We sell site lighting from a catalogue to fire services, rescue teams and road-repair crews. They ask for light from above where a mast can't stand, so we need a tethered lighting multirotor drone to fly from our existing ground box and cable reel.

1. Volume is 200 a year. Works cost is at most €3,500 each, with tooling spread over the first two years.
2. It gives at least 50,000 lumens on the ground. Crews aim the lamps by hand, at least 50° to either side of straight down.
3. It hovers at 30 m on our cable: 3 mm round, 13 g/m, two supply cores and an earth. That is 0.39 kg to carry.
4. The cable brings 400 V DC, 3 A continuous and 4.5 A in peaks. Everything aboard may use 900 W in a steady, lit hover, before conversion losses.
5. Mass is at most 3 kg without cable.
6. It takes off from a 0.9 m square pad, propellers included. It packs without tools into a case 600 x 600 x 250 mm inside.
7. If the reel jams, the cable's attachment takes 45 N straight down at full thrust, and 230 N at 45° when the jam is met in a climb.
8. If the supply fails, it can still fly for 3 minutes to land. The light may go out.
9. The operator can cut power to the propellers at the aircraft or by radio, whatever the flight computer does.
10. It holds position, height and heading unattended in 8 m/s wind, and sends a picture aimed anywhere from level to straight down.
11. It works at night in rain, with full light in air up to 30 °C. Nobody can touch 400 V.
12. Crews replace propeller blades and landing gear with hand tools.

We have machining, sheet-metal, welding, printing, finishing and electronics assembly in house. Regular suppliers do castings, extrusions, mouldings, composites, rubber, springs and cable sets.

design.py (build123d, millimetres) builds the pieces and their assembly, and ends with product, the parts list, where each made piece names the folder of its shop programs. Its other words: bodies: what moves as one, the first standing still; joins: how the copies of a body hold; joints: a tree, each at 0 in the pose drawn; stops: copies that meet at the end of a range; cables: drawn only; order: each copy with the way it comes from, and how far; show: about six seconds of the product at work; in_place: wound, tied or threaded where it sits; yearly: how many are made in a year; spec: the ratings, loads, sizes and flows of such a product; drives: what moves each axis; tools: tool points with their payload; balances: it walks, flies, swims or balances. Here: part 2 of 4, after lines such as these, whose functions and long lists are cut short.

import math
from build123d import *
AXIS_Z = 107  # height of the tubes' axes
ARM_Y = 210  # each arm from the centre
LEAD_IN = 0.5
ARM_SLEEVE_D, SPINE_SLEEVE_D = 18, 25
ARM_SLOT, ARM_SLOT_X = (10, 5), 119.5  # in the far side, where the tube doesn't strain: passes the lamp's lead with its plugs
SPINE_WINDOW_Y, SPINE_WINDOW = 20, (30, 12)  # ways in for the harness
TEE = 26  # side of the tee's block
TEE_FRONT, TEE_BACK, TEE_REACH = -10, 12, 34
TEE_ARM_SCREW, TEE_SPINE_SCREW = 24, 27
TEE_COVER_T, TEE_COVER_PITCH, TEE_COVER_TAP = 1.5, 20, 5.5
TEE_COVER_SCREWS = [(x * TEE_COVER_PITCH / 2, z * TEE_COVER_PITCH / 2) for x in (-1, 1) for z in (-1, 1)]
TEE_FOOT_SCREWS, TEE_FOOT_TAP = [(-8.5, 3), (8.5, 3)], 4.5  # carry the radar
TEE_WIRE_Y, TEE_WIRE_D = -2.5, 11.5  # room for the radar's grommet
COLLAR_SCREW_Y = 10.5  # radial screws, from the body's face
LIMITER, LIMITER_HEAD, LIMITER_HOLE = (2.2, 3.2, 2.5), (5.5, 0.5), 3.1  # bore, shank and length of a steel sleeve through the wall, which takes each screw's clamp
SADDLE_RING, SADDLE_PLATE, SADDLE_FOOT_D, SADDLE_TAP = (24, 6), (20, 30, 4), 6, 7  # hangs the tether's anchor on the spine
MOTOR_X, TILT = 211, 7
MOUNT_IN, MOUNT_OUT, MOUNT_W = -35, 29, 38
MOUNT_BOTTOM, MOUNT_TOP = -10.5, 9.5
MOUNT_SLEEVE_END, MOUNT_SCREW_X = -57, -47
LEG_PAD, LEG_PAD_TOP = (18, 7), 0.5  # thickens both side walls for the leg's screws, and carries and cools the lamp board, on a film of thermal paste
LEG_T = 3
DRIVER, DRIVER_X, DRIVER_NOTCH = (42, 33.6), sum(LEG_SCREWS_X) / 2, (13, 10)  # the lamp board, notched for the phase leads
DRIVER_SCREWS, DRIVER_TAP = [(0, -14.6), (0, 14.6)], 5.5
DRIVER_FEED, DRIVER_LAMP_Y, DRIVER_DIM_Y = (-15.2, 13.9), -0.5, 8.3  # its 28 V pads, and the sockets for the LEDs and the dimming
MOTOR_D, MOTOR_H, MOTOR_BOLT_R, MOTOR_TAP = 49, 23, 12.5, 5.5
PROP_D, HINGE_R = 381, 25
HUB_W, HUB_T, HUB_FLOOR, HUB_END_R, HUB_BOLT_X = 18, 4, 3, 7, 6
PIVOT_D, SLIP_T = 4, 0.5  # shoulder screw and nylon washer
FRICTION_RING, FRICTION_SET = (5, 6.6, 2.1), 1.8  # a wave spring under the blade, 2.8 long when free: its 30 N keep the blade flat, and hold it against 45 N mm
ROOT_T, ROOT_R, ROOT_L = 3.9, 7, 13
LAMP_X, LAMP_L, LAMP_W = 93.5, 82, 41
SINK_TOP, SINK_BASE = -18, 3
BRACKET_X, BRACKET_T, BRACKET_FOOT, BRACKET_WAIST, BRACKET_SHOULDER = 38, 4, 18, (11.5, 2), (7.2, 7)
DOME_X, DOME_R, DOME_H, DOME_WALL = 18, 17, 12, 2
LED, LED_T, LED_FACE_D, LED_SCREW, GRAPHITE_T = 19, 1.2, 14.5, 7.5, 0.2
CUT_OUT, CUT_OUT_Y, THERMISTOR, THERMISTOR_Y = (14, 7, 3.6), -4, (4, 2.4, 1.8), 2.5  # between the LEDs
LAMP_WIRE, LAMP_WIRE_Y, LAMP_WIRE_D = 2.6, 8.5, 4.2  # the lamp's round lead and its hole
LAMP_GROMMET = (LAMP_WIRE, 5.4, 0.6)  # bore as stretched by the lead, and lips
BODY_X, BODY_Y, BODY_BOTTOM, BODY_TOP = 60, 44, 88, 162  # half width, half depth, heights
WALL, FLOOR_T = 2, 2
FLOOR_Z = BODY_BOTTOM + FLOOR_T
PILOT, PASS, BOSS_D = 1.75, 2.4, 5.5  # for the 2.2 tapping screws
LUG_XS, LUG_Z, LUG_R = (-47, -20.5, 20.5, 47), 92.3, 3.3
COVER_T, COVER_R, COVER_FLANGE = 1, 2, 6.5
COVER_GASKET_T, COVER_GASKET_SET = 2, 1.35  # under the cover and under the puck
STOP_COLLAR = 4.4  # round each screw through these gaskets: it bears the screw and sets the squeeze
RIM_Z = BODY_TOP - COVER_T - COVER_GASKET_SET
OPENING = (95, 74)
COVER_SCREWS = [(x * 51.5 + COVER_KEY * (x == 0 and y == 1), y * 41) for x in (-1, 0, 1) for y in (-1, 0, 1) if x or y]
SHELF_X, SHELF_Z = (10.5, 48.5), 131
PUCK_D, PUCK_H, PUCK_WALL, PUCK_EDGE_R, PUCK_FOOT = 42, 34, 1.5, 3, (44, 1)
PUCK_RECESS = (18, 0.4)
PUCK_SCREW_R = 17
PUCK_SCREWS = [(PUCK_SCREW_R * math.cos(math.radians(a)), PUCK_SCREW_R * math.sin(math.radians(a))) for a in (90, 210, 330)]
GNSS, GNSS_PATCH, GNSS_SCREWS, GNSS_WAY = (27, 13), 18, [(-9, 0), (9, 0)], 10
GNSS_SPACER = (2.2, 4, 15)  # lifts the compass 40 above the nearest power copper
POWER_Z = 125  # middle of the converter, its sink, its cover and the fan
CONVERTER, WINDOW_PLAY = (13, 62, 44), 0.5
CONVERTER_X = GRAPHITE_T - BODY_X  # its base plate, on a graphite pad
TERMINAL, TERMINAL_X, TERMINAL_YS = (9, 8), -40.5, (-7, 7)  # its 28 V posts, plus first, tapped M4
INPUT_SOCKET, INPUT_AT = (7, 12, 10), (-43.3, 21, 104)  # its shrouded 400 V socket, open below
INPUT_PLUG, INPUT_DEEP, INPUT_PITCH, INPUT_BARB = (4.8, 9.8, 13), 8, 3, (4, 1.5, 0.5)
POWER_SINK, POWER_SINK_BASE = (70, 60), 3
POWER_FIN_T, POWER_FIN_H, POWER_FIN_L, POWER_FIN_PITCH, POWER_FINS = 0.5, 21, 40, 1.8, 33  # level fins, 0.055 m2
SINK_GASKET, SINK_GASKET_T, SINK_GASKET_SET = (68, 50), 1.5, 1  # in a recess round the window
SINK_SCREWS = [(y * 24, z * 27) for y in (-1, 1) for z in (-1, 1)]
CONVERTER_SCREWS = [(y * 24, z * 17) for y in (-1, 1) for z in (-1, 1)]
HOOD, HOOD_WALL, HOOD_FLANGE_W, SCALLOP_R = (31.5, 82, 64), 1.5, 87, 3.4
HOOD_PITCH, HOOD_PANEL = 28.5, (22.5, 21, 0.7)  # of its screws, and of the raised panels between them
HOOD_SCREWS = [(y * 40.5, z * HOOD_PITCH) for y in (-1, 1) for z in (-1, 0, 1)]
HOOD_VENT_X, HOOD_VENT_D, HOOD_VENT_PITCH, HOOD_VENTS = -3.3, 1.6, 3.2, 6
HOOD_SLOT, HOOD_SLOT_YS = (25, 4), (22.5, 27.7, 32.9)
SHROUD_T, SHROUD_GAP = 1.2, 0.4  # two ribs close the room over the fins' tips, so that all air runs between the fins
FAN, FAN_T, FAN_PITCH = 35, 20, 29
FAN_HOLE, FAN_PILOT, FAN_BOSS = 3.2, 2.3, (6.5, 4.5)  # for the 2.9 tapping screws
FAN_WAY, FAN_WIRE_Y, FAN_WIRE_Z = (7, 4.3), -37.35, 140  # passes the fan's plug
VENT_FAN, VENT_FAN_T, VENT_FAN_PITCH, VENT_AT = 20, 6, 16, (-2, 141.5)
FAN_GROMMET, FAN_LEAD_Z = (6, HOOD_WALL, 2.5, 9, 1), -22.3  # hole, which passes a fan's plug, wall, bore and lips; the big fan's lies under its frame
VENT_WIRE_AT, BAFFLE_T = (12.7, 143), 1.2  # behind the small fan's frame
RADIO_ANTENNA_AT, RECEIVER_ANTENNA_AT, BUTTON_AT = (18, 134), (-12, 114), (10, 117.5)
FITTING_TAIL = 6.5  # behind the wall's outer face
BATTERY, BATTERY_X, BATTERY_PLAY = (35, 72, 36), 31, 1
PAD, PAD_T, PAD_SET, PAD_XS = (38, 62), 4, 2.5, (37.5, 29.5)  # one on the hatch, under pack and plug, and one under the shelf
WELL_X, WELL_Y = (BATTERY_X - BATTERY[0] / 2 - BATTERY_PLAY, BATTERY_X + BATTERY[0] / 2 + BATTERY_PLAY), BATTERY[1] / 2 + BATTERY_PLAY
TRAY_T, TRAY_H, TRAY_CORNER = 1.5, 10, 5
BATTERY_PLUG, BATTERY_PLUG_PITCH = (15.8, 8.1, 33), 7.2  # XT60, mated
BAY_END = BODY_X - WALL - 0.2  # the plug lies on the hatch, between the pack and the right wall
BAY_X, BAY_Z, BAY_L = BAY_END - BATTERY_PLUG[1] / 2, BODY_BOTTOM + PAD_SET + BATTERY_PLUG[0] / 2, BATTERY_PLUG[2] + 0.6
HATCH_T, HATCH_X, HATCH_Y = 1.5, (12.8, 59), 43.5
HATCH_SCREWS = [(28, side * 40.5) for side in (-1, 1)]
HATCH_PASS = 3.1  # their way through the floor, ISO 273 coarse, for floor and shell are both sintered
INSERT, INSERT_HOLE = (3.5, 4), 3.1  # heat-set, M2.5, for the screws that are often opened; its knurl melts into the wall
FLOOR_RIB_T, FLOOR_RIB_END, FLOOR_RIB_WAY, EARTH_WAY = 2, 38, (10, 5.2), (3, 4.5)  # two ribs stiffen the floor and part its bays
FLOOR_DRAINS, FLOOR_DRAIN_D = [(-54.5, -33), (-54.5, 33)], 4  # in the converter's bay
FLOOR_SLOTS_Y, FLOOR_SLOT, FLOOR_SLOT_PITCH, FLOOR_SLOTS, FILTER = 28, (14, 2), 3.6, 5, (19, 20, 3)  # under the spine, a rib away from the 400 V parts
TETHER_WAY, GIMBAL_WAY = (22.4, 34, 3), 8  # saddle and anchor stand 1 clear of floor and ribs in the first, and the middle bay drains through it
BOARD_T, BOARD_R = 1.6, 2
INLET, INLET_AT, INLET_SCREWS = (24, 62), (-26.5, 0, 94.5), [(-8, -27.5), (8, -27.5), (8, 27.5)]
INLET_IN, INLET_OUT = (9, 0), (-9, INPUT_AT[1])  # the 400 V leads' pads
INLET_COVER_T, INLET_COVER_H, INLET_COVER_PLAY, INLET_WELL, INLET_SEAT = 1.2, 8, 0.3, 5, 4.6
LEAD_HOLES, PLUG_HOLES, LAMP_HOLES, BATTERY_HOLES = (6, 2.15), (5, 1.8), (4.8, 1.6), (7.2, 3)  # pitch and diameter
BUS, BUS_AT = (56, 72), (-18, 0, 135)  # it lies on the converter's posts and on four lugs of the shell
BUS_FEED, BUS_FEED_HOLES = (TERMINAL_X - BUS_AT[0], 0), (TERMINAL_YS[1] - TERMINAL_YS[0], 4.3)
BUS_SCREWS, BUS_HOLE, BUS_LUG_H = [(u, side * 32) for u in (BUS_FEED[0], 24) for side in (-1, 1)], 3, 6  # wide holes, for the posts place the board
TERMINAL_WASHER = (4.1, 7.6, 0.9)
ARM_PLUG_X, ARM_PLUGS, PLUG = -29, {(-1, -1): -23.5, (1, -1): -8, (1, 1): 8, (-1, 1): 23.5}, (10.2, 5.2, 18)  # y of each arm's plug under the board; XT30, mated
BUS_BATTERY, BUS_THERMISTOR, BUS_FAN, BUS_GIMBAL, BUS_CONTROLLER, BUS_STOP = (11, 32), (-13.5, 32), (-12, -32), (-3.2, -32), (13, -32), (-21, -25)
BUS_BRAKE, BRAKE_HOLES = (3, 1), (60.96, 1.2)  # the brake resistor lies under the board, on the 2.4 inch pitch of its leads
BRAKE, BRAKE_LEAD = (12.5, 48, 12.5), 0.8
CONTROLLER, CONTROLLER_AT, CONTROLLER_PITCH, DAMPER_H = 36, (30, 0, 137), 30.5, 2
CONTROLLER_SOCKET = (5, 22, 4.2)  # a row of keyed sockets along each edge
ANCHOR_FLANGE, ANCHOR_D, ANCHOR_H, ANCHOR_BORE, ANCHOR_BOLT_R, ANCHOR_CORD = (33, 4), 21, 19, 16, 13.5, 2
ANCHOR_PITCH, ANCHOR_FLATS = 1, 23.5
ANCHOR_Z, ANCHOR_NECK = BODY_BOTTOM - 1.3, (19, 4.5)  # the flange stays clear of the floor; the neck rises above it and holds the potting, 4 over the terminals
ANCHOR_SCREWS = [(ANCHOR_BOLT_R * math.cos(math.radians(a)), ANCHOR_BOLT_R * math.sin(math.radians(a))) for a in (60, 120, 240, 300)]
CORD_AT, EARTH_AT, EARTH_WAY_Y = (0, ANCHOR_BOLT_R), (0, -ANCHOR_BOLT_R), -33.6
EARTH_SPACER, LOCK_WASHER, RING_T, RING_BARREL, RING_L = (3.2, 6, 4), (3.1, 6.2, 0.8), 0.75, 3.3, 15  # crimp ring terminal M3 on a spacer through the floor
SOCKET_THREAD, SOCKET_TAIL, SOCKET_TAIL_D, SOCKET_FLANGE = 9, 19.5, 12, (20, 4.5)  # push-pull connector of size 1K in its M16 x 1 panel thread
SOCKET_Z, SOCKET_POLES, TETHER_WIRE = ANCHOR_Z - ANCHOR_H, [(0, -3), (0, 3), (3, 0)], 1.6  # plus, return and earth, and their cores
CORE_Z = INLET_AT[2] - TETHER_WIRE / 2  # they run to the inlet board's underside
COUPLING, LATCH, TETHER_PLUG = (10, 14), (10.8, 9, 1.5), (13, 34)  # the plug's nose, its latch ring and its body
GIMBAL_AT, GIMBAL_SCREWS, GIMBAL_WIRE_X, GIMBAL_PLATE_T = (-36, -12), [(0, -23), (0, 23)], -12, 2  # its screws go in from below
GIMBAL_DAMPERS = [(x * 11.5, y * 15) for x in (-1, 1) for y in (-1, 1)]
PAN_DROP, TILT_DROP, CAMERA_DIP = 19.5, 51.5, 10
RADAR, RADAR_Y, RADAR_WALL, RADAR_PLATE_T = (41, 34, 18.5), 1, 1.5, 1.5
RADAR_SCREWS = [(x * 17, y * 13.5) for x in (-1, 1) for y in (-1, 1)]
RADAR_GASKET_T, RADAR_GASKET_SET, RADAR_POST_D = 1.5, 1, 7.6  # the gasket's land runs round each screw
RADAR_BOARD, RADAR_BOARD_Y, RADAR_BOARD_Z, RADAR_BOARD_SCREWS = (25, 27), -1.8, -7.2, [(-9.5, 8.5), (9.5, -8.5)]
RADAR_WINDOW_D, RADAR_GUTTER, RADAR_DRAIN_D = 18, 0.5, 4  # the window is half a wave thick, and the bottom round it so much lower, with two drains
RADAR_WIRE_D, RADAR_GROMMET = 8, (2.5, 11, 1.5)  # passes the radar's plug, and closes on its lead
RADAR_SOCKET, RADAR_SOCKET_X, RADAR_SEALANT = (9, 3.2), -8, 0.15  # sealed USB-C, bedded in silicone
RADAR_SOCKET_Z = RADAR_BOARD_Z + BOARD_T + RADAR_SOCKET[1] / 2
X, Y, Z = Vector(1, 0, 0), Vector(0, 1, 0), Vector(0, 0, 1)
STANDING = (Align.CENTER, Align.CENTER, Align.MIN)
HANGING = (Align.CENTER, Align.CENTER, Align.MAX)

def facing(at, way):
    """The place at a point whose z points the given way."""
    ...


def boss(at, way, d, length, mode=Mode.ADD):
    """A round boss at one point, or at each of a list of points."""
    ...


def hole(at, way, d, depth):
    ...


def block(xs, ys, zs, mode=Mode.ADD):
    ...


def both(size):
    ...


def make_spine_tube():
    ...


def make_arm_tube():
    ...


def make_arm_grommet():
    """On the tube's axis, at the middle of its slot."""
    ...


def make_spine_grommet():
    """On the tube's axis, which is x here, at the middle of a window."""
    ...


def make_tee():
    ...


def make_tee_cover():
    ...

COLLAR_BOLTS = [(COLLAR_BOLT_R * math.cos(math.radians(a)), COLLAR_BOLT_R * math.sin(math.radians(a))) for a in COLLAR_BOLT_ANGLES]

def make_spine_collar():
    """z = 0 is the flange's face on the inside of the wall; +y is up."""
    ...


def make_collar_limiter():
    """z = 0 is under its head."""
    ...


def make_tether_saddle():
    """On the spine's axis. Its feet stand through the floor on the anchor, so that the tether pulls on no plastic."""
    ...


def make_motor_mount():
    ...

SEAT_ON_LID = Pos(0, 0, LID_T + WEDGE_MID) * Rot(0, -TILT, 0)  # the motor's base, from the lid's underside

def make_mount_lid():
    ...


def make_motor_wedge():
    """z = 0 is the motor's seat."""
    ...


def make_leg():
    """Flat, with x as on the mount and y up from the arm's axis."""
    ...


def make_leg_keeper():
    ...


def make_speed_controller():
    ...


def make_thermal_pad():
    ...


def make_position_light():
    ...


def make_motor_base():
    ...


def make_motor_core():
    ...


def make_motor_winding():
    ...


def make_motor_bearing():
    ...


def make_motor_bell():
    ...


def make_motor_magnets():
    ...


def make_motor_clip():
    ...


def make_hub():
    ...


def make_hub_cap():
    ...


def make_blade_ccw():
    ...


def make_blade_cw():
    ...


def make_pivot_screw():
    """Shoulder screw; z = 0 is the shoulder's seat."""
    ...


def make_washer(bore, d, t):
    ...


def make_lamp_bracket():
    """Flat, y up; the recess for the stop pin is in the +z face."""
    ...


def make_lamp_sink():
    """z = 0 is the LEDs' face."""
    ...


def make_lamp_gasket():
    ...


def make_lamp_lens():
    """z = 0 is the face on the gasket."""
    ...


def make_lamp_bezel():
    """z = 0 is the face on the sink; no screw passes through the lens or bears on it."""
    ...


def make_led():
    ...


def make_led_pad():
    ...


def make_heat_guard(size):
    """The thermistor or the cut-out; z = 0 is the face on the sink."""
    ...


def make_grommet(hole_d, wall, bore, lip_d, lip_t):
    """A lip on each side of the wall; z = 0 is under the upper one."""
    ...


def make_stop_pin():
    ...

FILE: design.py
# ================================================================ body
def square(pitch):
    return [(u * pitch / 2, v * pitch / 2) for u in (-1, 1) for v in (-1, 1)]


CONTROLLER_SCREWS = [(CONTROLLER_AT[0] + x, CONTROLLER_AT[1] + y) for x, y in square(CONTROLLER_PITCH)]
BUS_POSTS = [(BUS_AT[0] + x, BUS_AT[1] + y) for x, y in BUS_SCREWS]
VENT_SCREWS = [(VENT_AT[0] + y, VENT_AT[1] + z) for y, z in square(VENT_FAN_PITCH)]
WINDOW = [size + 2 * WINDOW_PLAY for size in CONVERTER[1:]]
LUG_BLOCKS = [(x - LUG_R - 1.5, x + LUG_R + 1.5) for x in LUG_XS]  # behind the floor's lugs
LUG_BLOCKS[2] = (LUG_XS[2] - LUG_R + 0.4, HATCH_SCREWS[0][0] + INSERT[0] + 0.5)  # this one takes the hatch's insert too


def lug_shape(more):
    """The floor's lugs, seen from the front."""
    with BuildSketch() as lugs:
        with Locations(*[(x, LUG_Z) for x in LUG_XS]):
            Circle(LUG_R + more)
            Rectangle(2 * (LUG_R + more), LUG_Z - FLOOR_Z + 1, align=(Align.CENTER, Align.MAX))
    return lugs.sketch


def make_body_shell():
    inner_x, inner_y, flange_z, bay_top = BODY_X - WALL, BODY_Y - WALL, BODY_TOP - COVER_FLANGE - 0.2, BAY_Z + BATTERY_PLUG[0] / 2
    with BuildPart() as shell:
        with BuildSketch(Plane.XZ) as front:
            side = [(BODY_X, FLOOR_Z), (BODY_X, flange_z), (BODY_X - COVER_T - 0.2, flange_z), (BODY_X - COVER_T - 0.2, RIM_Z)]
            Polygon(*side, *[(-x, z) for x, z in side[::-1]], align=None)
            fillet(front.vertices().group_by(Axis.Y)[-1], COVER_R)
        extrude(amount=BODY_Y, both=True)
        block((-inner_x, inner_x), (-inner_y, inner_y), (FLOOR_Z, flange_z - 1.5), Mode.SUBTRACT)
        block((-inner_x + 1.5, inner_x - 1.5), (-inner_y, inner_y), (FLOOR_Z, RIM_Z - WALL), Mode.SUBTRACT)
        with BuildSketch(Plane.XY.offset(RIM_Z)):
            RectangleRounded(*OPENING, 1.5)
        extrude(amount=-WALL, mode=Mode.SUBTRACT)
        block(SHELF_X, (-inner_y, inner_y), (SHELF_Z - WALL, SHELF_Z))  # carries the avionics and holds the battery down
        for x, y in BUS_POSTS:  # lugs for the distribution board
            block((x - BOSS_D / 2, x + BOSS_D / 2), (y, math.copysign(inner_y, y)), (BUS_AT[2] - BUS_LUG_H, BUS_AT[2]))
        boss([(x, y, RIM_Z) for x, y in COVER_SCREWS], Z, STOP_COLLAR, COVER_GASKET_SET)
        hole([(x, y, RIM_Z) for x, y in COVER_SCREWS], Z, PILOT, COVER_GASKET_SET)
        for spots, top, high in ((COVER_SCREWS, RIM_Z, 6), (CONTROLLER_SCREWS, CONTROLLER_AT[2] - DAMPER_H, 6), (BUS_POSTS, BUS_AT[2], BUS_LUG_H)):
            boss([(x, y, top) for x, y in spots], -Z, BOSS_D, high)
            hole([(x, y, top) for x, y in spots], -Z, PILOT, min(high, 7))
        for side in (-1, 1):
            for xs in LUG_BLOCKS:
                block(xs, (side * WELL_Y, side * inner_y), (FLOOR_Z, LUG_Z + LUG_R + 1.5))
            block((WELL_X[1], WELL_X[1] + TRAY_T), (side * (WELL_Y - TRAY_CORNER), side * inner_y), (FLOOR_Z, FLOOR_Z + TRAY_H))  # the corners of the battery's well
            block((inner_x - 2, inner_x), (side * BAY_L / 2, side * (BAY_L / 2 + TRAY_T)), (FLOOR_Z + 2, bay_top))  # the ends of its plug's bay
            hole([(x, side * BODY_Y, LUG_Z) for x in LUG_XS], -side * Y, PILOT, WALL + 5)
            extrude(Plane.XZ.offset(-side * inner_y) * lug_shape(0.2), WALL, dir=side * Y, mode=Mode.SUBTRACT)
            hole((0, side * inner_y, AXIS_Z), side * Y, SPINE_SLEEVE_D + 0.4, WALL)
            hole([(x, side * inner_y, AXIS_Z + z) for x, z in COLLAR_BOLTS], side * Y, LIMITER_HOLE, WALL)
        block((WELL_X[1], inner_x), both(BAY_L + 2 * TRAY_T), (bay_top, bay_top + TRAY_T))  # the hatch's pad presses the plug against this ledge
        hole([(x, y, FLOOR_Z) for x, y in HATCH_SCREWS], Z, INSERT_HOLE, INSERT[1] + 1.5)
        # left wall: the converter's window with its gasket's recess, and bosses for its sink and hood
        block((-BODY_X, -inner_x), both(WINDOW[0]), [POWER_Z + z for z in both(WINDOW[1])], Mode.SUBTRACT)
        block((-BODY_X, SINK_GASKET_SET - BODY_X), both(SINK_GASKET[0] + 0.4), [POWER_Z + z for z in both(SINK_GASKET[1] + 0.4)], Mode.SUBTRACT)
        boss([(-inner_x, y, POWER_Z + z) for y, z in SINK_SCREWS + HOOD_SCREWS], X, BOSS_D, 5)
        hole([(-BODY_X, y, POWER_Z + z) for y, z in SINK_SCREWS + HOOD_SCREWS], X, PILOT, WALL + 5)
        with BuildSketch(Plane.YZ.offset(-BODY_X)):
            with Locations((FAN_WIRE_Y, FAN_WIRE_Z)):
                SlotOverall(*FAN_WAY, rotation=90)
        extrude(amount=WALL, mode=Mode.SUBTRACT)
        # right wall: vent fan, two antennas and the button
        boss([(inner_x, y, z) for y, z in VENT_SCREWS], -X, BOSS_D - 0.5, 5)
        block((inner_x - 5, inner_x - 5 + BAFFLE_T), [VENT_AT[0] + y for y in both(VENT_FAN_PITCH)], [VENT_AT[1] + z for z in both(VENT_FAN_PITCH)])  # keeps spray off the shelf
        hole([(BODY_X, y, z) for y, z in VENT_SCREWS], -X, PILOT, WALL + 5)
        for (y, z), d in ((VENT_AT, VENT_FAN - 3), (VENT_WIRE_AT, FAN_GROMMET[0]), (RADIO_ANTENNA_AT, 6.3), (RECEIVER_ANTENNA_AT, 6.3), (BUTTON_AT, 6.3)):
            hole((BODY_X, y, z), -X, d, WALL)
        hole((inner_x, *VENT_WIRE_AT), X, FAN_GROMMET[3] + 0.4, WALL - FAN_GROMMET[1])  # thins the wall to the grommet's groove
    return shell.part


GIMBAL_BOLTS = [(GIMBAL_AT[0] + x, GIMBAL_AT[1] + y) for x, y in GIMBAL_SCREWS]
INLET_POSTS = [(INLET_AT[0] + x, INLET_AT[1] + y) for x, y in INLET_SCREWS]


def make_battery_hatch():
    """In the aircraft's own x and y; z = 0 is the face under the floor."""
    with BuildPart() as hatch:
        with BuildSketch():
            with Locations((sum(HATCH_X) / 2, 0)):
                RectangleRounded(HATCH_X[1] - HATCH_X[0], 2 * HATCH_Y, 2)
            with Locations(*HATCH_SCREWS):
                Circle(1.35, mode=Mode.SUBTRACT)
        extrude(amount=-HATCH_T)
    return hatch.part


def make_body_floor():
    rib_x = WELL_X[0]
    with BuildPart() as floor:
        block((-BODY_X, BODY_X), (-BODY_Y, BODY_Y), (BODY_BOTTOM, FLOOR_Z))
        block((rib_x, BAY_END), (-WELL_Y, WELL_Y), (BODY_BOTTOM, FLOOR_Z), Mode.SUBTRACT)  # the way out for the battery, its lead and its plug
        for side in (-1, 1):
            extrude(Plane.XZ.offset(-side * (BODY_Y - WALL)) * lug_shape(0), WALL, dir=side * Y)
            hole([(x, side * BODY_Y, LUG_Z) for x in LUG_XS], -side * Y, PASS, WALL)
            block((side * rib_x, side * (rib_x - FLOOR_RIB_T)), (-FLOOR_RIB_END, FLOOR_RIB_END), (FLOOR_Z, FLOOR_Z + TRAY_H))
        boss([(x, y, FLOOR_Z) for x, y in INLET_POSTS], Z, BOSS_D, INLET_AT[2] - FLOOR_Z)
        hole([(x, y, INLET_AT[2]) for x, y in INLET_POSTS], -Z, PILOT, 5.5)  # blind, so that no screw of this board can be touched
        boss([(x, y, BODY_BOTTOM) for x, y in GIMBAL_BOLTS], Z, 2 * INSERT[0] + 0.5, INSERT[1] + 2)
        hole([(x, y, BODY_BOTTOM) for x, y in GIMBAL_BOLTS], Z, INSERT_HOLE, INSERT[1] + 1)
        for y, (wide, high) in ((0, FLOOR_RIB_WAY), (EARTH_WAY_Y, EARTH_WAY)):
            block((-rib_x, FLOOR_RIB_T - rib_x), (y - wide / 2, y + wide / 2), (FLOOR_Z, FLOOR_Z + high), Mode.SUBTRACT)
        for spots, d in ((HATCH_SCREWS, HATCH_PASS), (FLOOR_DRAINS, FLOOR_DRAIN_D), ([(GIMBAL_AT[0] + GIMBAL_WIRE_X, GIMBAL_AT[1])], GIMBAL_WAY)):
            hole([(x, y, BODY_BOTTOM) for x, y in spots], Z, d, FLOOR_T)
        with BuildSketch(Plane.XY.offset(BODY_BOTTOM)):
            RectangleRounded(*TETHER_WAY)
            with Locations((0, FLOOR_SLOTS_Y)):
                with GridLocations(0, FLOOR_SLOT_PITCH, 1, FLOOR_SLOTS):
                    SlotOverall(*FLOOR_SLOT)  # air inlet
        extrude(amount=FLOOR_T + TRAY_H, mode=Mode.SUBTRACT)
    return floor.part


def make_air_filter():
    """Open-cell foam."""
    with BuildPart() as foam:
        with BuildSketch():
            RectangleRounded(FILTER[0], FILTER[1], 2)
        extrude(amount=FILTER[2])
    return foam.part


COVER_HOLES = [(spot, PASS) for spot in COVER_SCREWS + PUCK_SCREWS] + [(spot, 2.2) for spot in GNSS_SCREWS] + [((0, 0), GNSS_WAY)]


def make_top_cover():
    """z = 0 is the underside."""
    with BuildPart() as cover:
        with BuildSketch(Plane.XZ):
            with Locations((0, COVER_T)):
                RectangleRounded(2 * BODY_X, 4 * COVER_FLANGE, COVER_R + COVER_T, align=(Align.CENTER, Align.MAX))
            RectangleRounded(2 * (BODY_X - COVER_T), 4 * COVER_FLANGE, COVER_R, align=(Align.CENTER, Align.MAX), mode=Mode.SUBTRACT)
            with Locations((0, COVER_T)):
                Rectangle(3 * BODY_X, COVER_FLANGE, align=(Align.CENTER, Align.MAX), mode=Mode.INTERSECT)
        extrude(amount=BODY_Y, both=True)
        for (x, y), d in COVER_HOLES:
            hole((x, y, 0), Z, d, COVER_T)
    return cover.part


def make_cover_gasket():
    """Closed-cell foam, whose land runs inside all the screws."""
    with BuildPart() as gasket:
        with BuildSketch():
            RectangleRounded(2 * BODY_X - 8, 2 * BODY_Y - 1, 1)
            RectangleRounded(*OPENING, 1.5, mode=Mode.SUBTRACT)
            with Locations(*COVER_SCREWS):
                Circle(STOP_COLLAR / 2 + 0.1, mode=Mode.SUBTRACT)
            with Locations(*[(x, math.copysign(BODY_Y, y)) for x, y in COVER_SCREWS if y]):
                Rectangle(STOP_COLLAR + 0.2, 2 * (BODY_Y - COVER_SCREWS[-1][1]), mode=Mode.SUBTRACT)
        extrude(amount=COVER_GASKET_T)
    return gasket.part


def make_puck_gasket():
    """Closed-cell foam, outside every hole in the cover's middle."""
    with BuildPart() as gasket:
        Cylinder(PUCK_FOOT[0] / 2, COVER_GASKET_T, align=STANDING)
        hole((0, 0, 0), Z, 2 * PUCK_SCREW_R + STOP_COLLAR + 0.2, COVER_GASKET_T)
    return gasket.part


def make_antenna_puck():
    with BuildPart() as puck:
        boss((0, 0, COVER_GASKET_SET), Z, PUCK_D, PUCK_H - COVER_GASKET_SET)
        fillet(puck.edges().group_by(Axis.Z)[-1], PUCK_EDGE_R)
        boss((0, 0, COVER_GASKET_SET), Z, *PUCK_FOOT)
        hole((0, 0, 0), Z, PUCK_D - 2 * PUCK_WALL, PUCK_H - PUCK_EDGE_R)
        hole((0, 0, 0), Z, PUCK_D - 2 * PUCK_EDGE_R - 2, PUCK_H - PUCK_WALL - PUCK_RECESS[1])
        hole((0, 0, PUCK_H), -Z, *PUCK_RECESS)
        for x, y in PUCK_SCREWS:
            boss((x, y, COVER_GASKET_SET), Z, BOSS_D, 6)
            boss((x, y, 0), Z, STOP_COLLAR, COVER_GASKET_SET)
            hole((x, y, 0), Z, PILOT, 8)
    return puck.part


def make_satellite_module():
    with BuildPart() as module:
        Cylinder(GNSS[0] / 2, 7, align=STANDING)  # receiver and compass
        Box(GNSS_PATCH, GNSS_PATCH, GNSS[1], align=STANDING)  # patch antenna
        for x, y in GNSS_SCREWS:
            hole((x, y, 0), Z, 2, 5)
    return module.part


def make_converter_sink():
    """x = 0 is the face on the body's wall."""
    with BuildPart() as sink:
        block((-POWER_SINK_BASE, 0), both(POWER_SINK[0]), both(POWER_SINK[1]))
        with BuildSketch(Plane.YZ.offset(-POWER_SINK_BASE)):
            with GridLocations(0, POWER_FIN_PITCH, 1, POWER_FINS):
                Rectangle(POWER_FIN_L, POWER_FIN_T)
        extrude(amount=-POWER_FIN_H)
        for spots, d in ((SINK_SCREWS, PASS), (CONVERTER_SCREWS, 3.2)):
            hole([(0, y, z) for y, z in spots], -X, d, POWER_SINK_BASE)
    return sink.part


def make_sink_gasket():
    """Closed-cell foam."""
    with BuildPart() as gasket:
        with BuildSketch():
            Rectangle(*SINK_GASKET)
            Rectangle(*WINDOW, mode=Mode.SUBTRACT)
        extrude(amount=SINK_GASKET_T)
    return gasket.part


def make_converter_pad():
    with BuildPart() as pad:
        with BuildSketch(Plane.YZ):
            RectangleRounded(CONVERTER[1], CONVERTER[2], 3)
            with Locations(*CONVERTER_SCREWS):
                Circle(1.6, mode=Mode.SUBTRACT)
        extrude(amount=GRAPHITE_T)
    return pad.part


def make_converter():
    """x = 0 is its base plate."""
    post_x, post_top, (wide, high) = TERMINAL_X - CONVERTER_X, BUS_AT[2] - POWER_Z, TERMINAL
    with BuildPart() as module:
        with BuildSketch(Plane.YZ):
            RectangleRounded(CONVERTER[1], CONVERTER[2], 3)
        extrude(amount=CONVERTER[0])
        hole([(0, y, z) for y, z in CONVERTER_SCREWS], X, 3, 7)
        for y in TERMINAL_YS:
            block((CONVERTER[0], post_x + wide / 2), (y - wide / 2, y + wide / 2), (post_top - high, post_top))
            hole((post_x, y, post_top), -Z, 4, high)
        with Locations(Vector(INPUT_AT) - (CONVERTER_X, 0, POWER_Z)):
            Box(*INPUT_SOCKET, align=STANDING)
            Box(INPUT_PLUG[0] + 0.2, INPUT_PLUG[1] + 0.2, INPUT_DEEP, align=STANDING, mode=Mode.SUBTRACT)
            with Locations((INPUT_SOCKET[0] / 2, 0, INPUT_DEEP / 2)):
                Box(INPUT_SOCKET[0] - 2, INPUT_BARB[0] + 0.2, INPUT_BARB[1] + 0.2, mode=Mode.SUBTRACT)  # the latch's window
    return module.part


def make_converter_plug():
    """z = 0 is its face in the socket."""
    with BuildPart() as plug:
        Box(*INPUT_PLUG, align=HANGING)
        with BuildSketch(Plane.XZ):
            with Locations((INPUT_PLUG[0] / 2, -(INPUT_DEEP + INPUT_BARB[1]) / 2)):
                Polygon((0, 0), (INPUT_BARB[2], 0), (0, INPUT_BARB[1]), align=None)
        extrude(amount=INPUT_BARB[0] / 2, both=True)
    return plug.part


def hood_section(inset):
    with BuildSketch() as section:
        Rectangle(HOOD[1] - 2 * inset, HOOD[2] - 2 * inset)
        with Locations(*HOOD_SCREWS):
            Circle(SCALLOP_R + inset, mode=Mode.SUBTRACT)
        with Locations(*[(y, math.copysign(HOOD[2] / 2, z)) for y, z in HOOD_SCREWS if z]):
            Rectangle(2 * (SCALLOP_R + inset), HOOD[2] - 2 * HOOD_PITCH, mode=Mode.SUBTRACT)
    return section.sketch


def make_converter_hood():
    """The red cover; x = 0 is the body's wall."""
    deep, half_y, half_z, shroud_x = HOOD[0], HOOD[1] / 2, HOOD[2] / 2, -POWER_SINK_BASE - POWER_FIN_H - SHROUD_GAP
    with BuildPart() as hood:
        extrude(Plane.YZ * hood_section(0), deep, dir=-X)
        with BuildSketch(Plane.XZ) as side_view:
            Rectangle(deep, HOOD[2], align=(Align.MAX, Align.CENTER))
            fillet(side_view.vertices().group_by(Axis.X)[0], 2)
        extrude(amount=HOOD_FLANGE_W, both=True, mode=Mode.INTERSECT)
        with BuildSketch(Plane.YZ):
            RectangleRounded(HOOD_FLANGE_W, HOOD[2], 3)
        extrude(amount=-HOOD_WALL)
        for side in (-1, 1):
            with BuildSketch(Plane.XZ.offset(side * half_y)):
                with Locations((-deep / 2 - 0.5, 0)):
                    with GridLocations(0, HOOD_PITCH, 1, 2):
                        RectangleRounded(HOOD_PANEL[0], HOOD_PANEL[1], 1.5)
            extrude(amount=side * HOOD_PANEL[2])
        extrude(Plane.YZ * hood_section(HOOD_WALL), deep - HOOD_WALL, dir=-X, mode=Mode.SUBTRACT)
        with BuildSketch(Plane.XZ):
            with Locations((HOOD_VENT_X, -HOOD_PITCH / 2), (HOOD_VENT_X, HOOD_PITCH / 2)):
                with GridLocations(0, HOOD_VENT_PITCH, 1, HOOD_VENTS):
                    Circle(HOOD_VENT_D / 2)  # the row of vents along the flange
        extrude(amount=HOOD_FLANGE_W, both=True, mode=Mode.SUBTRACT)
        with BuildSketch(Plane.XY.offset(-half_z)):
            with Locations((-deep / 2, 0)):
                with Locations(*[(0, side * y) for side in (-1, 1) for y in HOOD_SLOT_YS]):
                    SlotOverall(*HOOD_SLOT)  # air inlets, only beyond the fins' ends
        extrude(amount=HOOD_WALL, mode=Mode.SUBTRACT)
        block((-deep, -HOOD_WALL), (-0.6, 0.6), (half_z - 0.4, half_z), Mode.SUBTRACT)  # the seam across the top
        for side in (-1, 1):
            block((HOOD_WALL - deep, shroud_x), (side * POWER_FIN_L / 2, side * (POWER_FIN_L / 2 - SHROUD_T)), both(HOOD[2] - HOOD_WALL))
        block((shroud_x - 3, shroud_x), (-POWER_FIN_L / 2, SHROUD_T - POWER_FIN_L / 2), [FAN_LEAD_Z + z for z in both(4)], Mode.SUBTRACT)  # notch for the fan's lead
        hole((-deep, 0, FAN_LEAD_Z), X, FAN_GROMMET[0], HOOD_WALL)
        boss([(HOOD_WALL - deep, y, z) for y, z in square(FAN_PITCH)], X, *FAN_BOSS)
        hole([(-deep, y, z) for y, z in square(FAN_PITCH)], X, FAN_PILOT, HOOD_WALL + FAN_BOSS[1])
        hole((-deep, 0, 0), X, FAN - 3, HOOD_WALL)
        for y, z in HOOD_SCREWS:
            hole((0, y, z), -X, PASS, HOOD_WALL)
    return hood.part


def make_fan_frame(size, deep, pitch, screw_hole):
    """z = 0 is the inlet; the struts at the outlet guard the blades, and the lead runs in the one along y to the frame's rim."""
    with BuildPart() as frame:
        with BuildSketch():
            RectangleRounded(size, size, 1.5)
            Circle(size / 2 - 1.2, mode=Mode.SUBTRACT)
            with Locations(*square(pitch)):
                Circle(screw_hole / 2, mode=Mode.SUBTRACT)
        extrude(amount=deep)
        with BuildSketch(Plane.XY.offset(deep)):
            Circle(size / 4)
            with PolarLocations(0, 3, 30, 180):
                Rectangle(size - 2, size / 18)
        extrude(amount=-deep / 7)
        boss((0, 0, deep), -Z, size / 7, 0.7 * deep)  # bearing tube
    return frame.part


def make_fan_rotor(size, deep):
    low, high = 0.5, deep * 6 / 7 - 0.3
    with BuildPart() as rotor:
        boss((0, 0, low), Z, size / 2, high - low)
        for k in range(7):
            with Locations(Rot(0, 0, k * 360 / 7) * Pos(size / 3 - 0.6, 0, (low + high) / 2) * Rot(-25, 0, 0)):
                Box(size / 4 - 0.6, 0.7, 0.8 * (high - low))
        boss((0, 0, low), Z, size - 3.2, high - low, Mode.INTERSECT)
        hole((0, 0, 0.3 * deep - 0.1), Z, size / 7 + 0.1, deep)
    return rotor.part


def make_wall_fitting(d, length):
    """An antenna or the button: z = 0 is the wall's outer face, with an M6 x 0.75 barrel behind it."""
    with BuildPart() as fitting:
        Cylinder(d / 2, length, align=STANDING)
        fillet(fitting.edges().group_by(Axis.Z)[-1], 0.8)
        Cylinder(max(d / 2 + 0.6, 4.2), 2, align=STANDING)
        Cylinder(3, FITTING_TAIL, align=HANGING)
    return fitting.part


def make_panel_nut():
    with BuildPart() as nut:
        with BuildSketch():
            RegularPolygon(5, 6, major_radius=False)
            Circle(3, mode=Mode.SUBTRACT)
        extrude(amount=3.2)
    return nut.part


# ================================================================ what the body hides
def make_board(size, screws, screw_d, leads, notch=None):
    """Leads are pairs of plated holes: place, direction, pitch and diameter. The notch is in the +x edge."""
    with BuildPart() as board:
        with BuildSketch() as outline:
            Rectangle(*size)
            if notch:
                with Locations((size[0] / 2, 0)):
                    Rectangle(*notch, align=(Align.MAX, Align.CENTER), mode=Mode.SUBTRACT)
            fillet(outline.vertices(), BOARD_R)
            with Locations(*screws):
                Circle(screw_d / 2, mode=Mode.SUBTRACT)
            for at, turn, pitch, d in leads:
                with Locations(Pos(*at) * Rot(0, 0, turn)):
                    with GridLocations(pitch, 0, 2, 1):
                        Circle(d / 2, mode=Mode.SUBTRACT)
        extrude(amount=BOARD_T)
    return board.part


def make_inlet_board():
    return make_board(INLET, INLET_SCREWS, PASS, [(at, 90, *LEAD_HOLES) for at in (INLET_IN, INLET_OUT)])


def make_inlet_cover():
    """Keeps fingers and the 28 V leads off the inlet board; z = 0 is the board's underside."""
    inside = [size + 2 * INLET_COVER_PLAY for size in INLET]
    with BuildPart() as cover:
        with BuildSketch():
            RectangleRounded(*[size + 2 * INLET_COVER_T for size in inside], BOARD_R + INLET_COVER_T)
        extrude(amount=INLET_COVER_H)
        with BuildSketch():
            RectangleRounded(*inside, BOARD_R)
        extrude(amount=INLET_COVER_H - INLET_COVER_T, mode=Mode.SUBTRACT)
        boss([(x, y, BOARD_T) for x, y in INLET_SCREWS], Z, INLET_WELL + 2 * INLET_COVER_T + 0.6, INLET_COVER_H - BOARD_T)
        hole([(x, y, INLET_SEAT) for x, y in INLET_SCREWS], Z, INLET_WELL, INLET_COVER_H)
        hole([(x, y, 0) for x, y in INLET_SCREWS], Z, PASS, INLET_COVER_H)
        block((-INLET[0], -INLET[0] / 2), [INLET_OUT[1] + y for y in both(FLOOR_RIB_WAY[0])], (0, BOARD_T - 0.4), Mode.SUBTRACT)  # the cores rise to the converter here
    return cover.part


BUS_PLUGS = [(ARM_PLUG_X - BUS_AT[0], y) for y in ARM_PLUGS.values()]

def make_distribution_board():
    return make_board(BUS, BUS_SCREWS, BUS_HOLE, [(BUS_FEED, 90, *BUS_FEED_HOLES), (BUS_BATTERY, 0, *BATTERY_HOLES), (BUS_BRAKE, 90, *BRAKE_HOLES), *((at, 90, *PLUG_HOLES) for at in BUS_PLUGS)])


def make_brake_resistor():
    """z = 0 is the board's underside; its leads are drawn with square bends"""
    reach, middle = BRAKE_HOLES[0] / 2, -BRAKE[2] / 2
    with BuildPart() as resistor:
        Box(*BRAKE, align=HANGING)
        boss((0, -reach, middle), Y, BRAKE_LEAD, 2 * reach)
        boss([(0, y, middle - BRAKE_LEAD) for y in (-reach, reach)], Z, BRAKE_LEAD + 0.2, BRAKE_LEAD - middle + BOARD_T + 1)
    return resistor.part


def make_lamp_board():
    return make_board(DRIVER, DRIVER_SCREWS, PASS, [(DRIVER_FEED, 0, *LAMP_HOLES)], DRIVER_NOTCH)


def make_power_plug(size):
    """Plug and socket, mated along z; the bevelled side, at -x, is minus."""
    with BuildPart() as plug:
        with BuildSketch() as keyed:
            Rectangle(size[0], size[1])
            chamfer(keyed.vertices().group_by(Axis.X)[0], 0.3 * size[1])
        extrude(amount=size[2])
        with Locations((0, -size[1] / 2, size[2] * 0.6), (0, size[1] / 2, size[2] * 0.6)):
            Box(size[0], 0.8, 0.6, mode=Mode.SUBTRACT)  # where plug and socket part
    return plug.part


def make_battery():
    with BuildPart() as battery:
        Box(*BATTERY, align=STANDING)
        fillet(battery.edges().filter_by(Axis.Y), 2.5)
    return battery.part


def make_battery_pad():
    with BuildPart() as pad:
        with BuildSketch():
            RectangleRounded(*PAD, 3)
        extrude(amount=PAD_T)
    return pad.part


def make_flight_controller():
    with BuildPart() as controller:
        with BuildSketch():
            RectangleRounded(CONTROLLER, CONTROLLER, 2)
            with Locations(*square(CONTROLLER_PITCH)):
                Circle(2, mode=Mode.SUBTRACT)
        extrude(amount=BOARD_T)
        with Locations((0, 0, BOARD_T)):
            Box(14, 14, 2, align=STANDING)  # processor and inertial sensors
            with PolarLocations((CONTROLLER - CONTROLLER_SOCKET[0]) / 2, 4):
                Box(*CONTROLLER_SOCKET, align=STANDING)
    return controller.part


def make_controller_damper():
    with BuildPart() as damper:
        Cylinder(3, DAMPER_H, align=HANGING)
        Cylinder(2, BOARD_T, align=STANDING)
        boss((0, 0, BOARD_T), Z, 6, 1.4)
        hole((0, 0, -DAMPER_H), Z, PASS, 6)
    return damper.part


def make_radio_module(size):
    with BuildPart() as module:
        Box(size[0], size[1], 1.2, align=STANDING)
        Box(size[0], size[1] - 4, size[2], align=STANDING)  # screening can and sockets
    return module.part


def make_tether_anchor():
    """z = 0 is the face on the saddle's feet."""
    with BuildPart() as anchor:
        Cylinder(ANCHOR_D / 2, ANCHOR_H, align=HANGING)
        chamfer(anchor.edges().group_by(Axis.Z)[0], LEAD_IN)
        Cylinder(ANCHOR_FLANGE[0] / 2, ANCHOR_FLANGE[1], align=HANGING)
        block(both(ANCHOR_FLATS), both(2 * ANCHOR_FLANGE[0]), (-ANCHOR_H, 0), Mode.INTERSECT)  # clear of the battery's hatch
        boss((0, 0, 0), Z, *ANCHOR_NECK)
        hole((0, 0, -ANCHOR_H), Z, ANCHOR_BORE, ANCHOR_H + ANCHOR_NECK[1])  # M16 x 1
        for x, y in ANCHOR_SCREWS:
            hole((x, y, 0), -Z, 2.7, ANCHOR_FLANGE[1])
        hole((*CORD_AT, 0), -Z, ANCHOR_CORD, ANCHOR_FLANGE[1])  # the strain cord's knot bears on the flange
        hole((*EARTH_AT, 0), -Z, 3, ANCHOR_FLANGE[1])  # the earth screw's; thread and seat are left bare
    return anchor.part


def make_socket_potting():
    """Poured round the socket's tail, its terminals and their cores, to the brim of the anchor's neck; z = 0 is the socket's seat."""
    rise = CORE_Z - SOCKET_Z
    with BuildPart() as potting:
        boss((0, 0, SOCKET_THREAD), Z, ANCHOR_BORE - 0.1, ANCHOR_H + ANCHOR_NECK[1] - SOCKET_THREAD)
        hole((0, 0, 0), Z, SOCKET_TAIL_D, SOCKET_TAIL)
        for x, y in SOCKET_POLES:
            with BuildLine():
                FilletPolyline((x, y, SOCKET_TAIL), (x, y, rise), (x - ANCHOR_BORE, y, rise), radius=3 * TETHER_WIRE)
            with BuildSketch(Plane((x, y, SOCKET_TAIL))):
                Circle(TETHER_WIRE / 2)
            sweep(mode=Mode.SUBTRACT)
    return potting.part


def make_ring_terminal():
    """z = 0 is the ring's face, and the leads leave along +x."""
    with BuildPart() as terminal:
        Cylinder(2.85, RING_T, align=STANDING)
        block((0, 4.8), both(2.8), (0, RING_T))
        boss((4.2, 0, RING_BARREL / 2), X, RING_BARREL, 4.8)
        boss((5, 0, RING_BARREL / 2), X, 4.3, RING_L - 5)  # its sleeve
        hole((9, 0, RING_BARREL / 2), X, RING_BARREL, RING_L)
        hole((0, 0, 0), Z, 3.2, RING_T)
    return terminal.part


def make_tether_socket():
    """z = 0 is the flange's seat; the plug comes from below."""
    flange_d, flange_t = SOCKET_FLANGE
    with BuildPart() as panel:
        Cylinder(flange_d / 2, flange_t, align=HANGING)
        block(both(flange_d - 2), both(flange_d), (-flange_t, 0), Mode.INTERSECT)  # spanner flats
        Cylinder(ANCHOR_BORE / 2, SOCKET_THREAD, align=STANDING)
        Cylinder(SOCKET_TAIL_D / 2, SOCKET_TAIL, align=STANDING)
        hole((0, 0, -flange_t), Z, COUPLING[0] + 0.1, COUPLING[1])
        hole((0, 0, LATCH[1] - flange_t - 0.1), Z, LATCH[0] + 0.2, LATCH[2] + 0.2)
    return panel.part


def make_tether_plug():
    """z = 0 is its shoulder on the socket; being the live half, it has the shrouded contacts."""
    (nose_d, nose), (latch_d, latch_z, latch_l), (body_d, body) = COUPLING, LATCH, TETHER_PLUG
    with BuildPart() as plug:
        with BuildSketch(Plane.XZ):
            Polygon((0, nose), (0, -body), (2.5, -body), (4, 10 - body), (body_d / 2, 12 - body), (body_d / 2, 0), (nose_d / 2, 0),
                    (nose_d / 2, latch_z), (latch_d / 2, latch_z), (nose_d / 2, latch_z + latch_l), (nose_d / 2, nose), align=None)
        revolve(axis=Axis.Z)
    return plug.part


def make_insert():
    with BuildPart() as insert:
        Cylinder(INSERT[0] / 2, INSERT[1], align=HANGING)
        hole((0, 0, 0), -Z, 2.5, INSERT[1])
    return insert.part


# ================================================================ gimbal camera, bought as one unit; z = 0 is the body's underside
def make_gimbal_plate():
    with BuildPart() as plate:
        with BuildSketch():
            RectangleRounded(34, 38, 4)
            SlotCenterToCenter(2 * GIMBAL_SCREWS[1][1], 7, rotation=90)  # two ears
            with Locations(*GIMBAL_SCREWS):
                Circle(1.35, mode=Mode.SUBTRACT)
            with Locations((GIMBAL_WIRE_X, 0)):
                Circle(GIMBAL_WAY / 2, mode=Mode.SUBTRACT)
        extrude(amount=-GIMBAL_PLATE_T)
    return plate.part


def make_gimbal_damper():
    with BuildPart() as damper:
        for top, high in ((-2, 4), (-7.5, 3.5)):
            boss((0, 0, top), -Z, 7.6, high)
        fillet(damper.edges().filter_by(GeomType.CIRCLE), 1.4)
        boss((0, 0, -3), -Z, 4.5, 6)
    return damper.part


def make_gimbal_base():
    with BuildPart() as base:
        with BuildSketch(Plane.XY.offset(-6)):
            RectangleRounded(35, 38, 3)
            with Locations(*GIMBAL_DAMPERS):
                Circle(2.25, mode=Mode.SUBTRACT)
        extrude(amount=-1.5)
        with BuildSketch(Plane.XY.offset(-7.5)):
            RectangleRounded(35, 21, 3)
        extrude(amount=7.5 - PAN_DROP)
        with BuildSketch(Plane.XY.offset(-11.5)):
            RectangleRounded(35, 34, 3)
        extrude(amount=11.5 - PAN_DROP)
        hole((0, 0, -PAN_DROP), Z, 10.1, 6)
    return base.part


def make_gimbal_yoke():
    with BuildPart() as yoke:
        boss((0, 0, -PAN_DROP - 0.2), -Z, 24, 7.5)  # pan motor
        boss((0, 0, -PAN_DROP - 1), Z, 10, 6.9)
        block((-8, 8), (-19, 0), (-PAN_DROP - 4, -PAN_DROP - 7.7))
        block((-8, 8), (-19, -14.3), (-PAN_DROP - 4, -TILT_DROP))
        boss((0, -14.3, -TILT_DROP), -Y, 16, 6)  # tilt motor
        boss((0, -15, -TILT_DROP), Y, 8, 6.9)
    return yoke.part


def make_gimbal_camera():
    """On its tilt axis, looking along -x."""
    with BuildPart() as camera:
        with BuildSketch(Plane.XZ) as side:
            Polygon((-17, -12.5), (18, -11.5), (18, 6), (8, 11), (-17, 12), align=None)
            fillet(side.vertices(), 3)
        extrude(amount=14, both=True)
        boss((-17, 0, 0), -X, 19, 5)
        hole((-22, 0, 0), X, 14, 1.2)
        hole((0, -14, 0), Y, 8.1, 6)
    return camera.part


# ================================================================ radar altimeter; z = 0 is the underside of its plate
def make_radar_plate():
    with BuildPart() as plate:
        with BuildSketch():
            RectangleRounded(RADAR[0], RADAR[1], 2)
            with Locations(*RADAR_SCREWS):
                Circle(PASS / 2, mode=Mode.SUBTRACT)
            with Locations(*[(x, y - RADAR_Y) for x, y in TEE_FOOT_SCREWS]):
                Circle(1.35, mode=Mode.SUBTRACT)
            with Locations((0, TEE_WIRE_Y - RADAR_Y)):
                Circle(RADAR_WIRE_D / 2, mode=Mode.SUBTRACT)
        extrude(amount=RADAR_PLATE_T)
    return plate.part


def radar_room():
    """The case's inside, between its corner posts."""
    with BuildSketch() as room:
        Rectangle(RADAR[0] - 2 * RADAR_WALL, RADAR[1] - 2 * RADAR_WALL)
        with Locations(*RADAR_SCREWS):
            Circle(RADAR_POST_D / 2, mode=Mode.SUBTRACT)
    return room.sketch


def make_radar_gasket():
    """Closed-cell foam."""
    with BuildPart() as gasket:
        with BuildSketch():
            RectangleRounded(RADAR[0], RADAR[1], 2)
            add(radar_room(), mode=Mode.SUBTRACT)
            with Locations(*RADAR_SCREWS):
                Circle(STOP_COLLAR / 2 + 0.1, mode=Mode.SUBTRACT)
        extrude(amount=RADAR_GASKET_T)
    return gasket.part


def make_radar_case():
    rim, gutter = -RADAR_GASKET_SET, RADAR_WALL - RADAR_GUTTER - RADAR[2]
    with BuildPart() as case:
        with BuildSketch(Plane.XY.offset(rim)):
            RectangleRounded(RADAR[0], RADAR[1], 2)
        extrude(amount=-RADAR[2] - rim)
        chamfer(case.edges().group_by(Axis.Z)[0], 0.6)
        extrude(radar_room(), -gutter, dir=-Z, mode=Mode.SUBTRACT)
        boss((0, 0, gutter), Z, RADAR_WINDOW_D, RADAR_GUTTER)
        hole([(-x, y, gutter) for x, y in RADAR_BOARD_SCREWS], -Z, RADAR_DRAIN_D, RADAR_WALL)
        for spots, d, foot, top in ((RADAR_SCREWS, STOP_COLLAR, rim, 0), (RADAR_BOARD_SCREWS, BOSS_D, gutter, RADAR_BOARD_Z)):
            boss([(x, y, foot) for x, y in spots], Z, d, top - foot)
            hole([(x, y, top) for x, y in spots], -Z, PILOT, 7)
        with BuildSketch(Plane.XZ.offset(RADAR[1] / 2)):
            with Locations((RADAR_SOCKET_X, RADAR_SOCKET_Z)):
                SlotOverall(*[size + 2 * RADAR_SEALANT for size in RADAR_SOCKET])
        extrude(amount=-RADAR_WALL, mode=Mode.SUBTRACT)
    return case.part


def make_radar_module():
    with BuildPart() as module:
        with Locations((0, RADAR_BOARD_Y)):
            Box(*RADAR_BOARD, BOARD_T, align=STANDING)
        Cylinder(8, 8, align=HANGING)  # the antenna's lens
        for x, y in RADAR_BOARD_SCREWS:
            hole((x, y, 0), Z, PASS, BOARD_T)
    return module.part


def make_radar_socket():
    with BuildPart() as port:
        with BuildSketch(Plane.XZ):
            SlotOverall(*RADAR_SOCKET)
        extrude(amount=-7)
        with BuildSketch(Plane.XZ):
            SlotOverall(RADAR_SOCKET[0] - 0.8, RADAR_SOCKET[1] - 0.8)
            Rectangle(6.6, 0.7, mode=Mode.SUBTRACT)
        extrude(amount=-5, mode=Mode.SUBTRACT)
    return port.part


# ================================================================ standard screws: the origin is under the head, the shank points to -z
HEADS = {"ISO4762": {2: (3.8, 2), 2.5: (4.5, 2.5), 3: (5.5, 3)}, "ISO7380": {2.5: (4.7, 1.4), 3: (5.7, 1.65), 4: (7.6, 2.2)}, "ISO7045": {2: (4, 1.6)}, "TAPPING": {2.2: (4.2, 1.83), 2.9: (5.5, 2.41)}}


def make_screw(kind, d, length):
    with BuildPart() as screw:
        with BuildSketch(Plane.XZ):
            with BuildLine():
                tip = [(0.2, -length), (d / 2, 0.8 * d - length)] if kind == "TAPPING" else [(0.38 * d, -length), (d / 2, 0.12 * d - length)]
                head, top = HEADS[kind][d]
                rim, crown = {"ISO4762": (0.9, 0.46), "ISO7380": (0.15, 0.25)}.get(kind, (0.45, 0.3))
                Polyline((crown * head, top), (0, top), (0, -length), *tip, (d / 2, 0), (head / 2, 0), (head / 2, rim * top))
                RadiusArc((head / 2, rim * top), (crown * head, top), -0.6 * head)
            make_face()
        revolve(axis=Axis.Z)
        with BuildSketch(Plane.XY.offset(top)):
            if kind in ("TAPPING", "ISO7045"):
                Rectangle(d, 0.25 * d)
                Rectangle(0.25 * d, d)
            else:
                RegularPolygon(0.33 * d, 6, major_radius=False)
        extrude(amount=-0.4 * d, mode=Mode.SUBTRACT)
    return screw.part


# ================================================================ places
CORNERS = [(-1, -1), (1, -1), (1, 1), (-1, 1)]  # near left, near right, far right, far left
BLADE_ANGLES = [135, 45, 132, 45]
ARMS = [Pos(0, sy * ARM_Y, AXIS_Z) * Rot(0, 0, 90 - 90 * sx) for sx, sy in CORNERS]
TUBES = [arm * Rot(90 - 90 * sx, 0, 0) for arm, (sx, _) in zip(ARMS, CORNERS)]  # every slot looks to the far side
MOUNTS = [arm * Pos(MOTOR_X, 0, 0) for arm in ARMS]
DRIVERS = [mount * Pos(DRIVER_X, 0, LEG_PAD_TOP) for mount in MOUNTS]
LIDS = [mount * Pos(0, 0, MOUNT_TOP) for mount in MOUNTS]
MOTORS = [lid * SEAT_ON_LID for lid in LIDS]
ROTORS = [motor * Rot(0, 0, angle) for motor, angle in zip(MOTORS, BLADE_ANGLES)]
HUBS = [rotor * Pos(0, 0, MOTOR_H) for rotor in ROTORS]
PIVOTS = [hub * Rot(0, 0, turn) * Pos(HINGE_R, 0, HUB_T) for hub in HUBS for turn in (0, 180)]
BLADES = [pivot * Pos(0, 0, FRICTION_SET + SLIP_T + ROOT_T / 2) for pivot in PIVOTS]
LAMPS = [Pos(sx * LAMP_X, sy * ARM_Y, AXIS_Z) for sx, sy in CORNERS]
SINKS = [lamp * Pos(0, 0, SINK_TOP - SINK_BASE) for lamp in LAMPS]
LEDS = [sink * Pos(side * DOME_X, 0, 0) * Rot(0, 0, 45 - 45 * side) for sink in SINKS for side in (-1, 1)]
BRACKETS = [arm * Pos(LAMP_X + end * BRACKET_X, 0, 0) * Location(Plane((0, 0, 0), x_dir=-end * Y, z_dir=-end * X)) for arm in ARMS for end in (-1, 1)]
TEES = [Pos(0, -ARM_Y, AXIS_Z), Pos(0, ARM_Y, AXIS_Z) * Rot(0, 0, 180)]
COLLARS = [Location(Plane((0, side * (BODY_Y - WALL), AXIS_Z), x_dir=-side * X, z_dir=side * Y)) for side in (-1, 1)]
LEG_Y = -MOUNT_W / 2 - LEG_T  # all four legs are on the near faces
POWER = Pos(-BODY_X, 0, POWER_Z)
FAN_PLACE = Location(Plane((-BODY_X - HOOD[0], 0, POWER_Z), x_dir=Y, z_dir=-X))
VENT_PLACE = Location(Plane((BODY_X, *VENT_AT), x_dir=-Z, z_dir=X))
BUS_PLACE = Pos(*BUS_AT)
TERMINALS = [Pos(TERMINAL_X, y, BUS_AT[2] + BOARD_T) for y in TERMINAL_YS]
GIMBAL = Pos(*GIMBAL_AT, BODY_BOTTOM)
RADAR_PLACE = TEES[0] * Pos(0, RADAR_Y, -TEE / 2 - RADAR_PLATE_T)
PLUG_Z = SOCKET_Z - SOCKET_FLANGE[1]
EARTH = Pos(*EARTH_AT, ANCHOR_Z + EARTH_SPACER[2]) * Rot(0, 0, -90)
FITTINGS = [RADIO_ANTENNA_AT, RECEIVER_ANTENNA_AT, BUTTON_AT]

if __name__ == "__main__":
    arm_tube, tee, tee_cover, collar, mount, lid, wedge = make_arm_tube(), make_tee(), make_tee_cover(), make_spine_collar(), make_motor_mount(), make_mount_lid(), make_motor_wedge()
    leg, keeper, esc, thermal_pad, light = make_leg(), make_leg_keeper(), make_speed_controller(), make_thermal_pad(), make_position_light()
    base, core, winding, bearing, bell, magnets, clip = make_motor_base(), make_motor_core(), make_motor_winding(), make_motor_bearing(), make_motor_bell(), make_motor_magnets(), make_motor_clip()
    hub, cap, blade_cw, blade_ccw, pivot, slip, friction = make_hub(), make_hub_cap(), make_blade_cw(), make_blade_ccw(), make_pivot_screw(), make_washer(4.3, 9, SLIP_T), make_washer(*FRICTION_RING)
    bracket, sink, gasket, lens, bezel, led, pin = make_lamp_bracket(), make_lamp_sink(), make_lamp_gasket(), make_lamp_lens(), make_lamp_bezel(), make_led(), make_stop_pin()
    led_pad, cut_out, thermistor, driver = make_led_pad(), make_heat_guard(CUT_OUT), make_heat_guard(THERMISTOR), make_lamp_board()
    grommet, arm_grommet, insert, spacer, terminal_washer = make_grommet(LAMP_WIRE_D, SINK_BASE, *LAMP_GROMMET), make_arm_grommet(), make_insert(), make_washer(*GNSS_SPACER), make_washer(*TERMINAL_WASHER)
    plug, pad, damper, gimbal_damper, nut = make_power_plug(PLUG), make_battery_pad(), make_controller_damper(), make_gimbal_damper(), make_panel_nut()
    spine_grommet, limiter, fan_grommet = make_spine_grommet(), make_collar_limiter(), make_grommet(*FAN_GROMMET)
    m2x3, m2x4, m2x6, m2x8, m2x12, m2x20 = (make_screw("ISO7045", 2, length) for length in (3, 4, 6, 8, 12, 20))
    m25x4, m25x5, m25x6, m25x8, m25x10 = (make_screw("ISO7380", 2.5, length) for length in (4, 5, 6, 8, 10))
    m3x6, m3x8, button8, button10 = make_screw("ISO4762", 3, 6), make_screw("ISO4762", 3, 8), make_screw("ISO7380", 3, 8), make_screw("ISO7380", 3, 10)
    tap6, tap9, tap13 = (make_screw("TAPPING", 2.2, length) for length in (6.5, 9.5, 13))
    collar_screw, pinch, terminal_screw, fan_screw = make_screw("ISO4762", 2, 6), make_screw("ISO4762", 2, 8), make_screw("ISO7380", 4, 8), make_screw("TAPPING", 2.9, 25)
    assembly = Compound(children=[
        Pos(0, 0, AXIS_Z) * make_spine_tube(),  # Spine tube-1
        *[Pos(0, side * SPINE_WINDOW_Y, AXIS_Z) * Rot(0, 0, 90) * spine_grommet for side in (-1, 1)],  # Spine grommet
        Pos(0, 0, AXIS_Z) * make_tether_saddle(),  # Tether saddle-1
        Pos(0, 0, AXIS_Z + SADDLE_RING[0] / 2) * m2x3,  # Saddle screw-1
        *[at * arm_tube for at in TUBES],  # Arm tube
        *[at * Pos(ARM_SLOT_X, 0, 0) * arm_grommet for at in TUBES],  # Arm grommet
        *[at * tee for at in TEES],  # Tee
        *[at * Pos(0, TEE_FRONT, 0) * Rot(90, 0, 0) * tee_cover for at in TEES],  # Tee cover
        *[at * facing((x, TEE_FRONT - TEE_COVER_T, z), -Y) * m2x6 for at in TEES for x, z in TEE_COVER_SCREWS],  # Tee cover screw
        *[at * facing(side * TEE_ARM_SCREW * X + way * ARM_SLEEVE_D / 2, way) * m2x3 for way in (Z, -Z) for at in TEES for side in (-1, 1)],  # Arm screw
        *[at * facing(TEE_SPINE_SCREW * Y + way * SPINE_SLEEVE_D / 2, way) * m25x4 for way in (Z, -Z) for at in TEES],  # Tee screw
        *[at * collar for at in COLLARS],  # Spine collar
        *[facing(Vector(0, side * (BODY_Y + COLLAR_SCREW_Y), AXIS_Z) + way * SPINE_SLEEVE_D / 2, way) * m25x4 for way in (X, -X, Z, -Z) for side in (-1, 1)],  # Spine screw
        *[at * Pos(x, y, WALL) * limiter for at in COLLARS for x, y in COLLAR_BOLTS],  # Collar limiter
        *[at * Pos(x, y, WALL + LIMITER_HEAD[1]) * collar_screw for at in COLLARS for x, y in COLLAR_BOLTS],  # Collar screw
        *[at * mount for at in MOUNTS],  # Motor mount
        *[facing((sx * (MOTOR_X + MOUNT_SCREW_X), sy * ARM_Y + side * ARM_SLEEVE_D / 2, AXIS_Z), side * Y) * m2x3 for side in (-1, 1) for sx, sy in CORNERS],  # Mount screw
        *[at * lid for at in LIDS],  # Mount lid
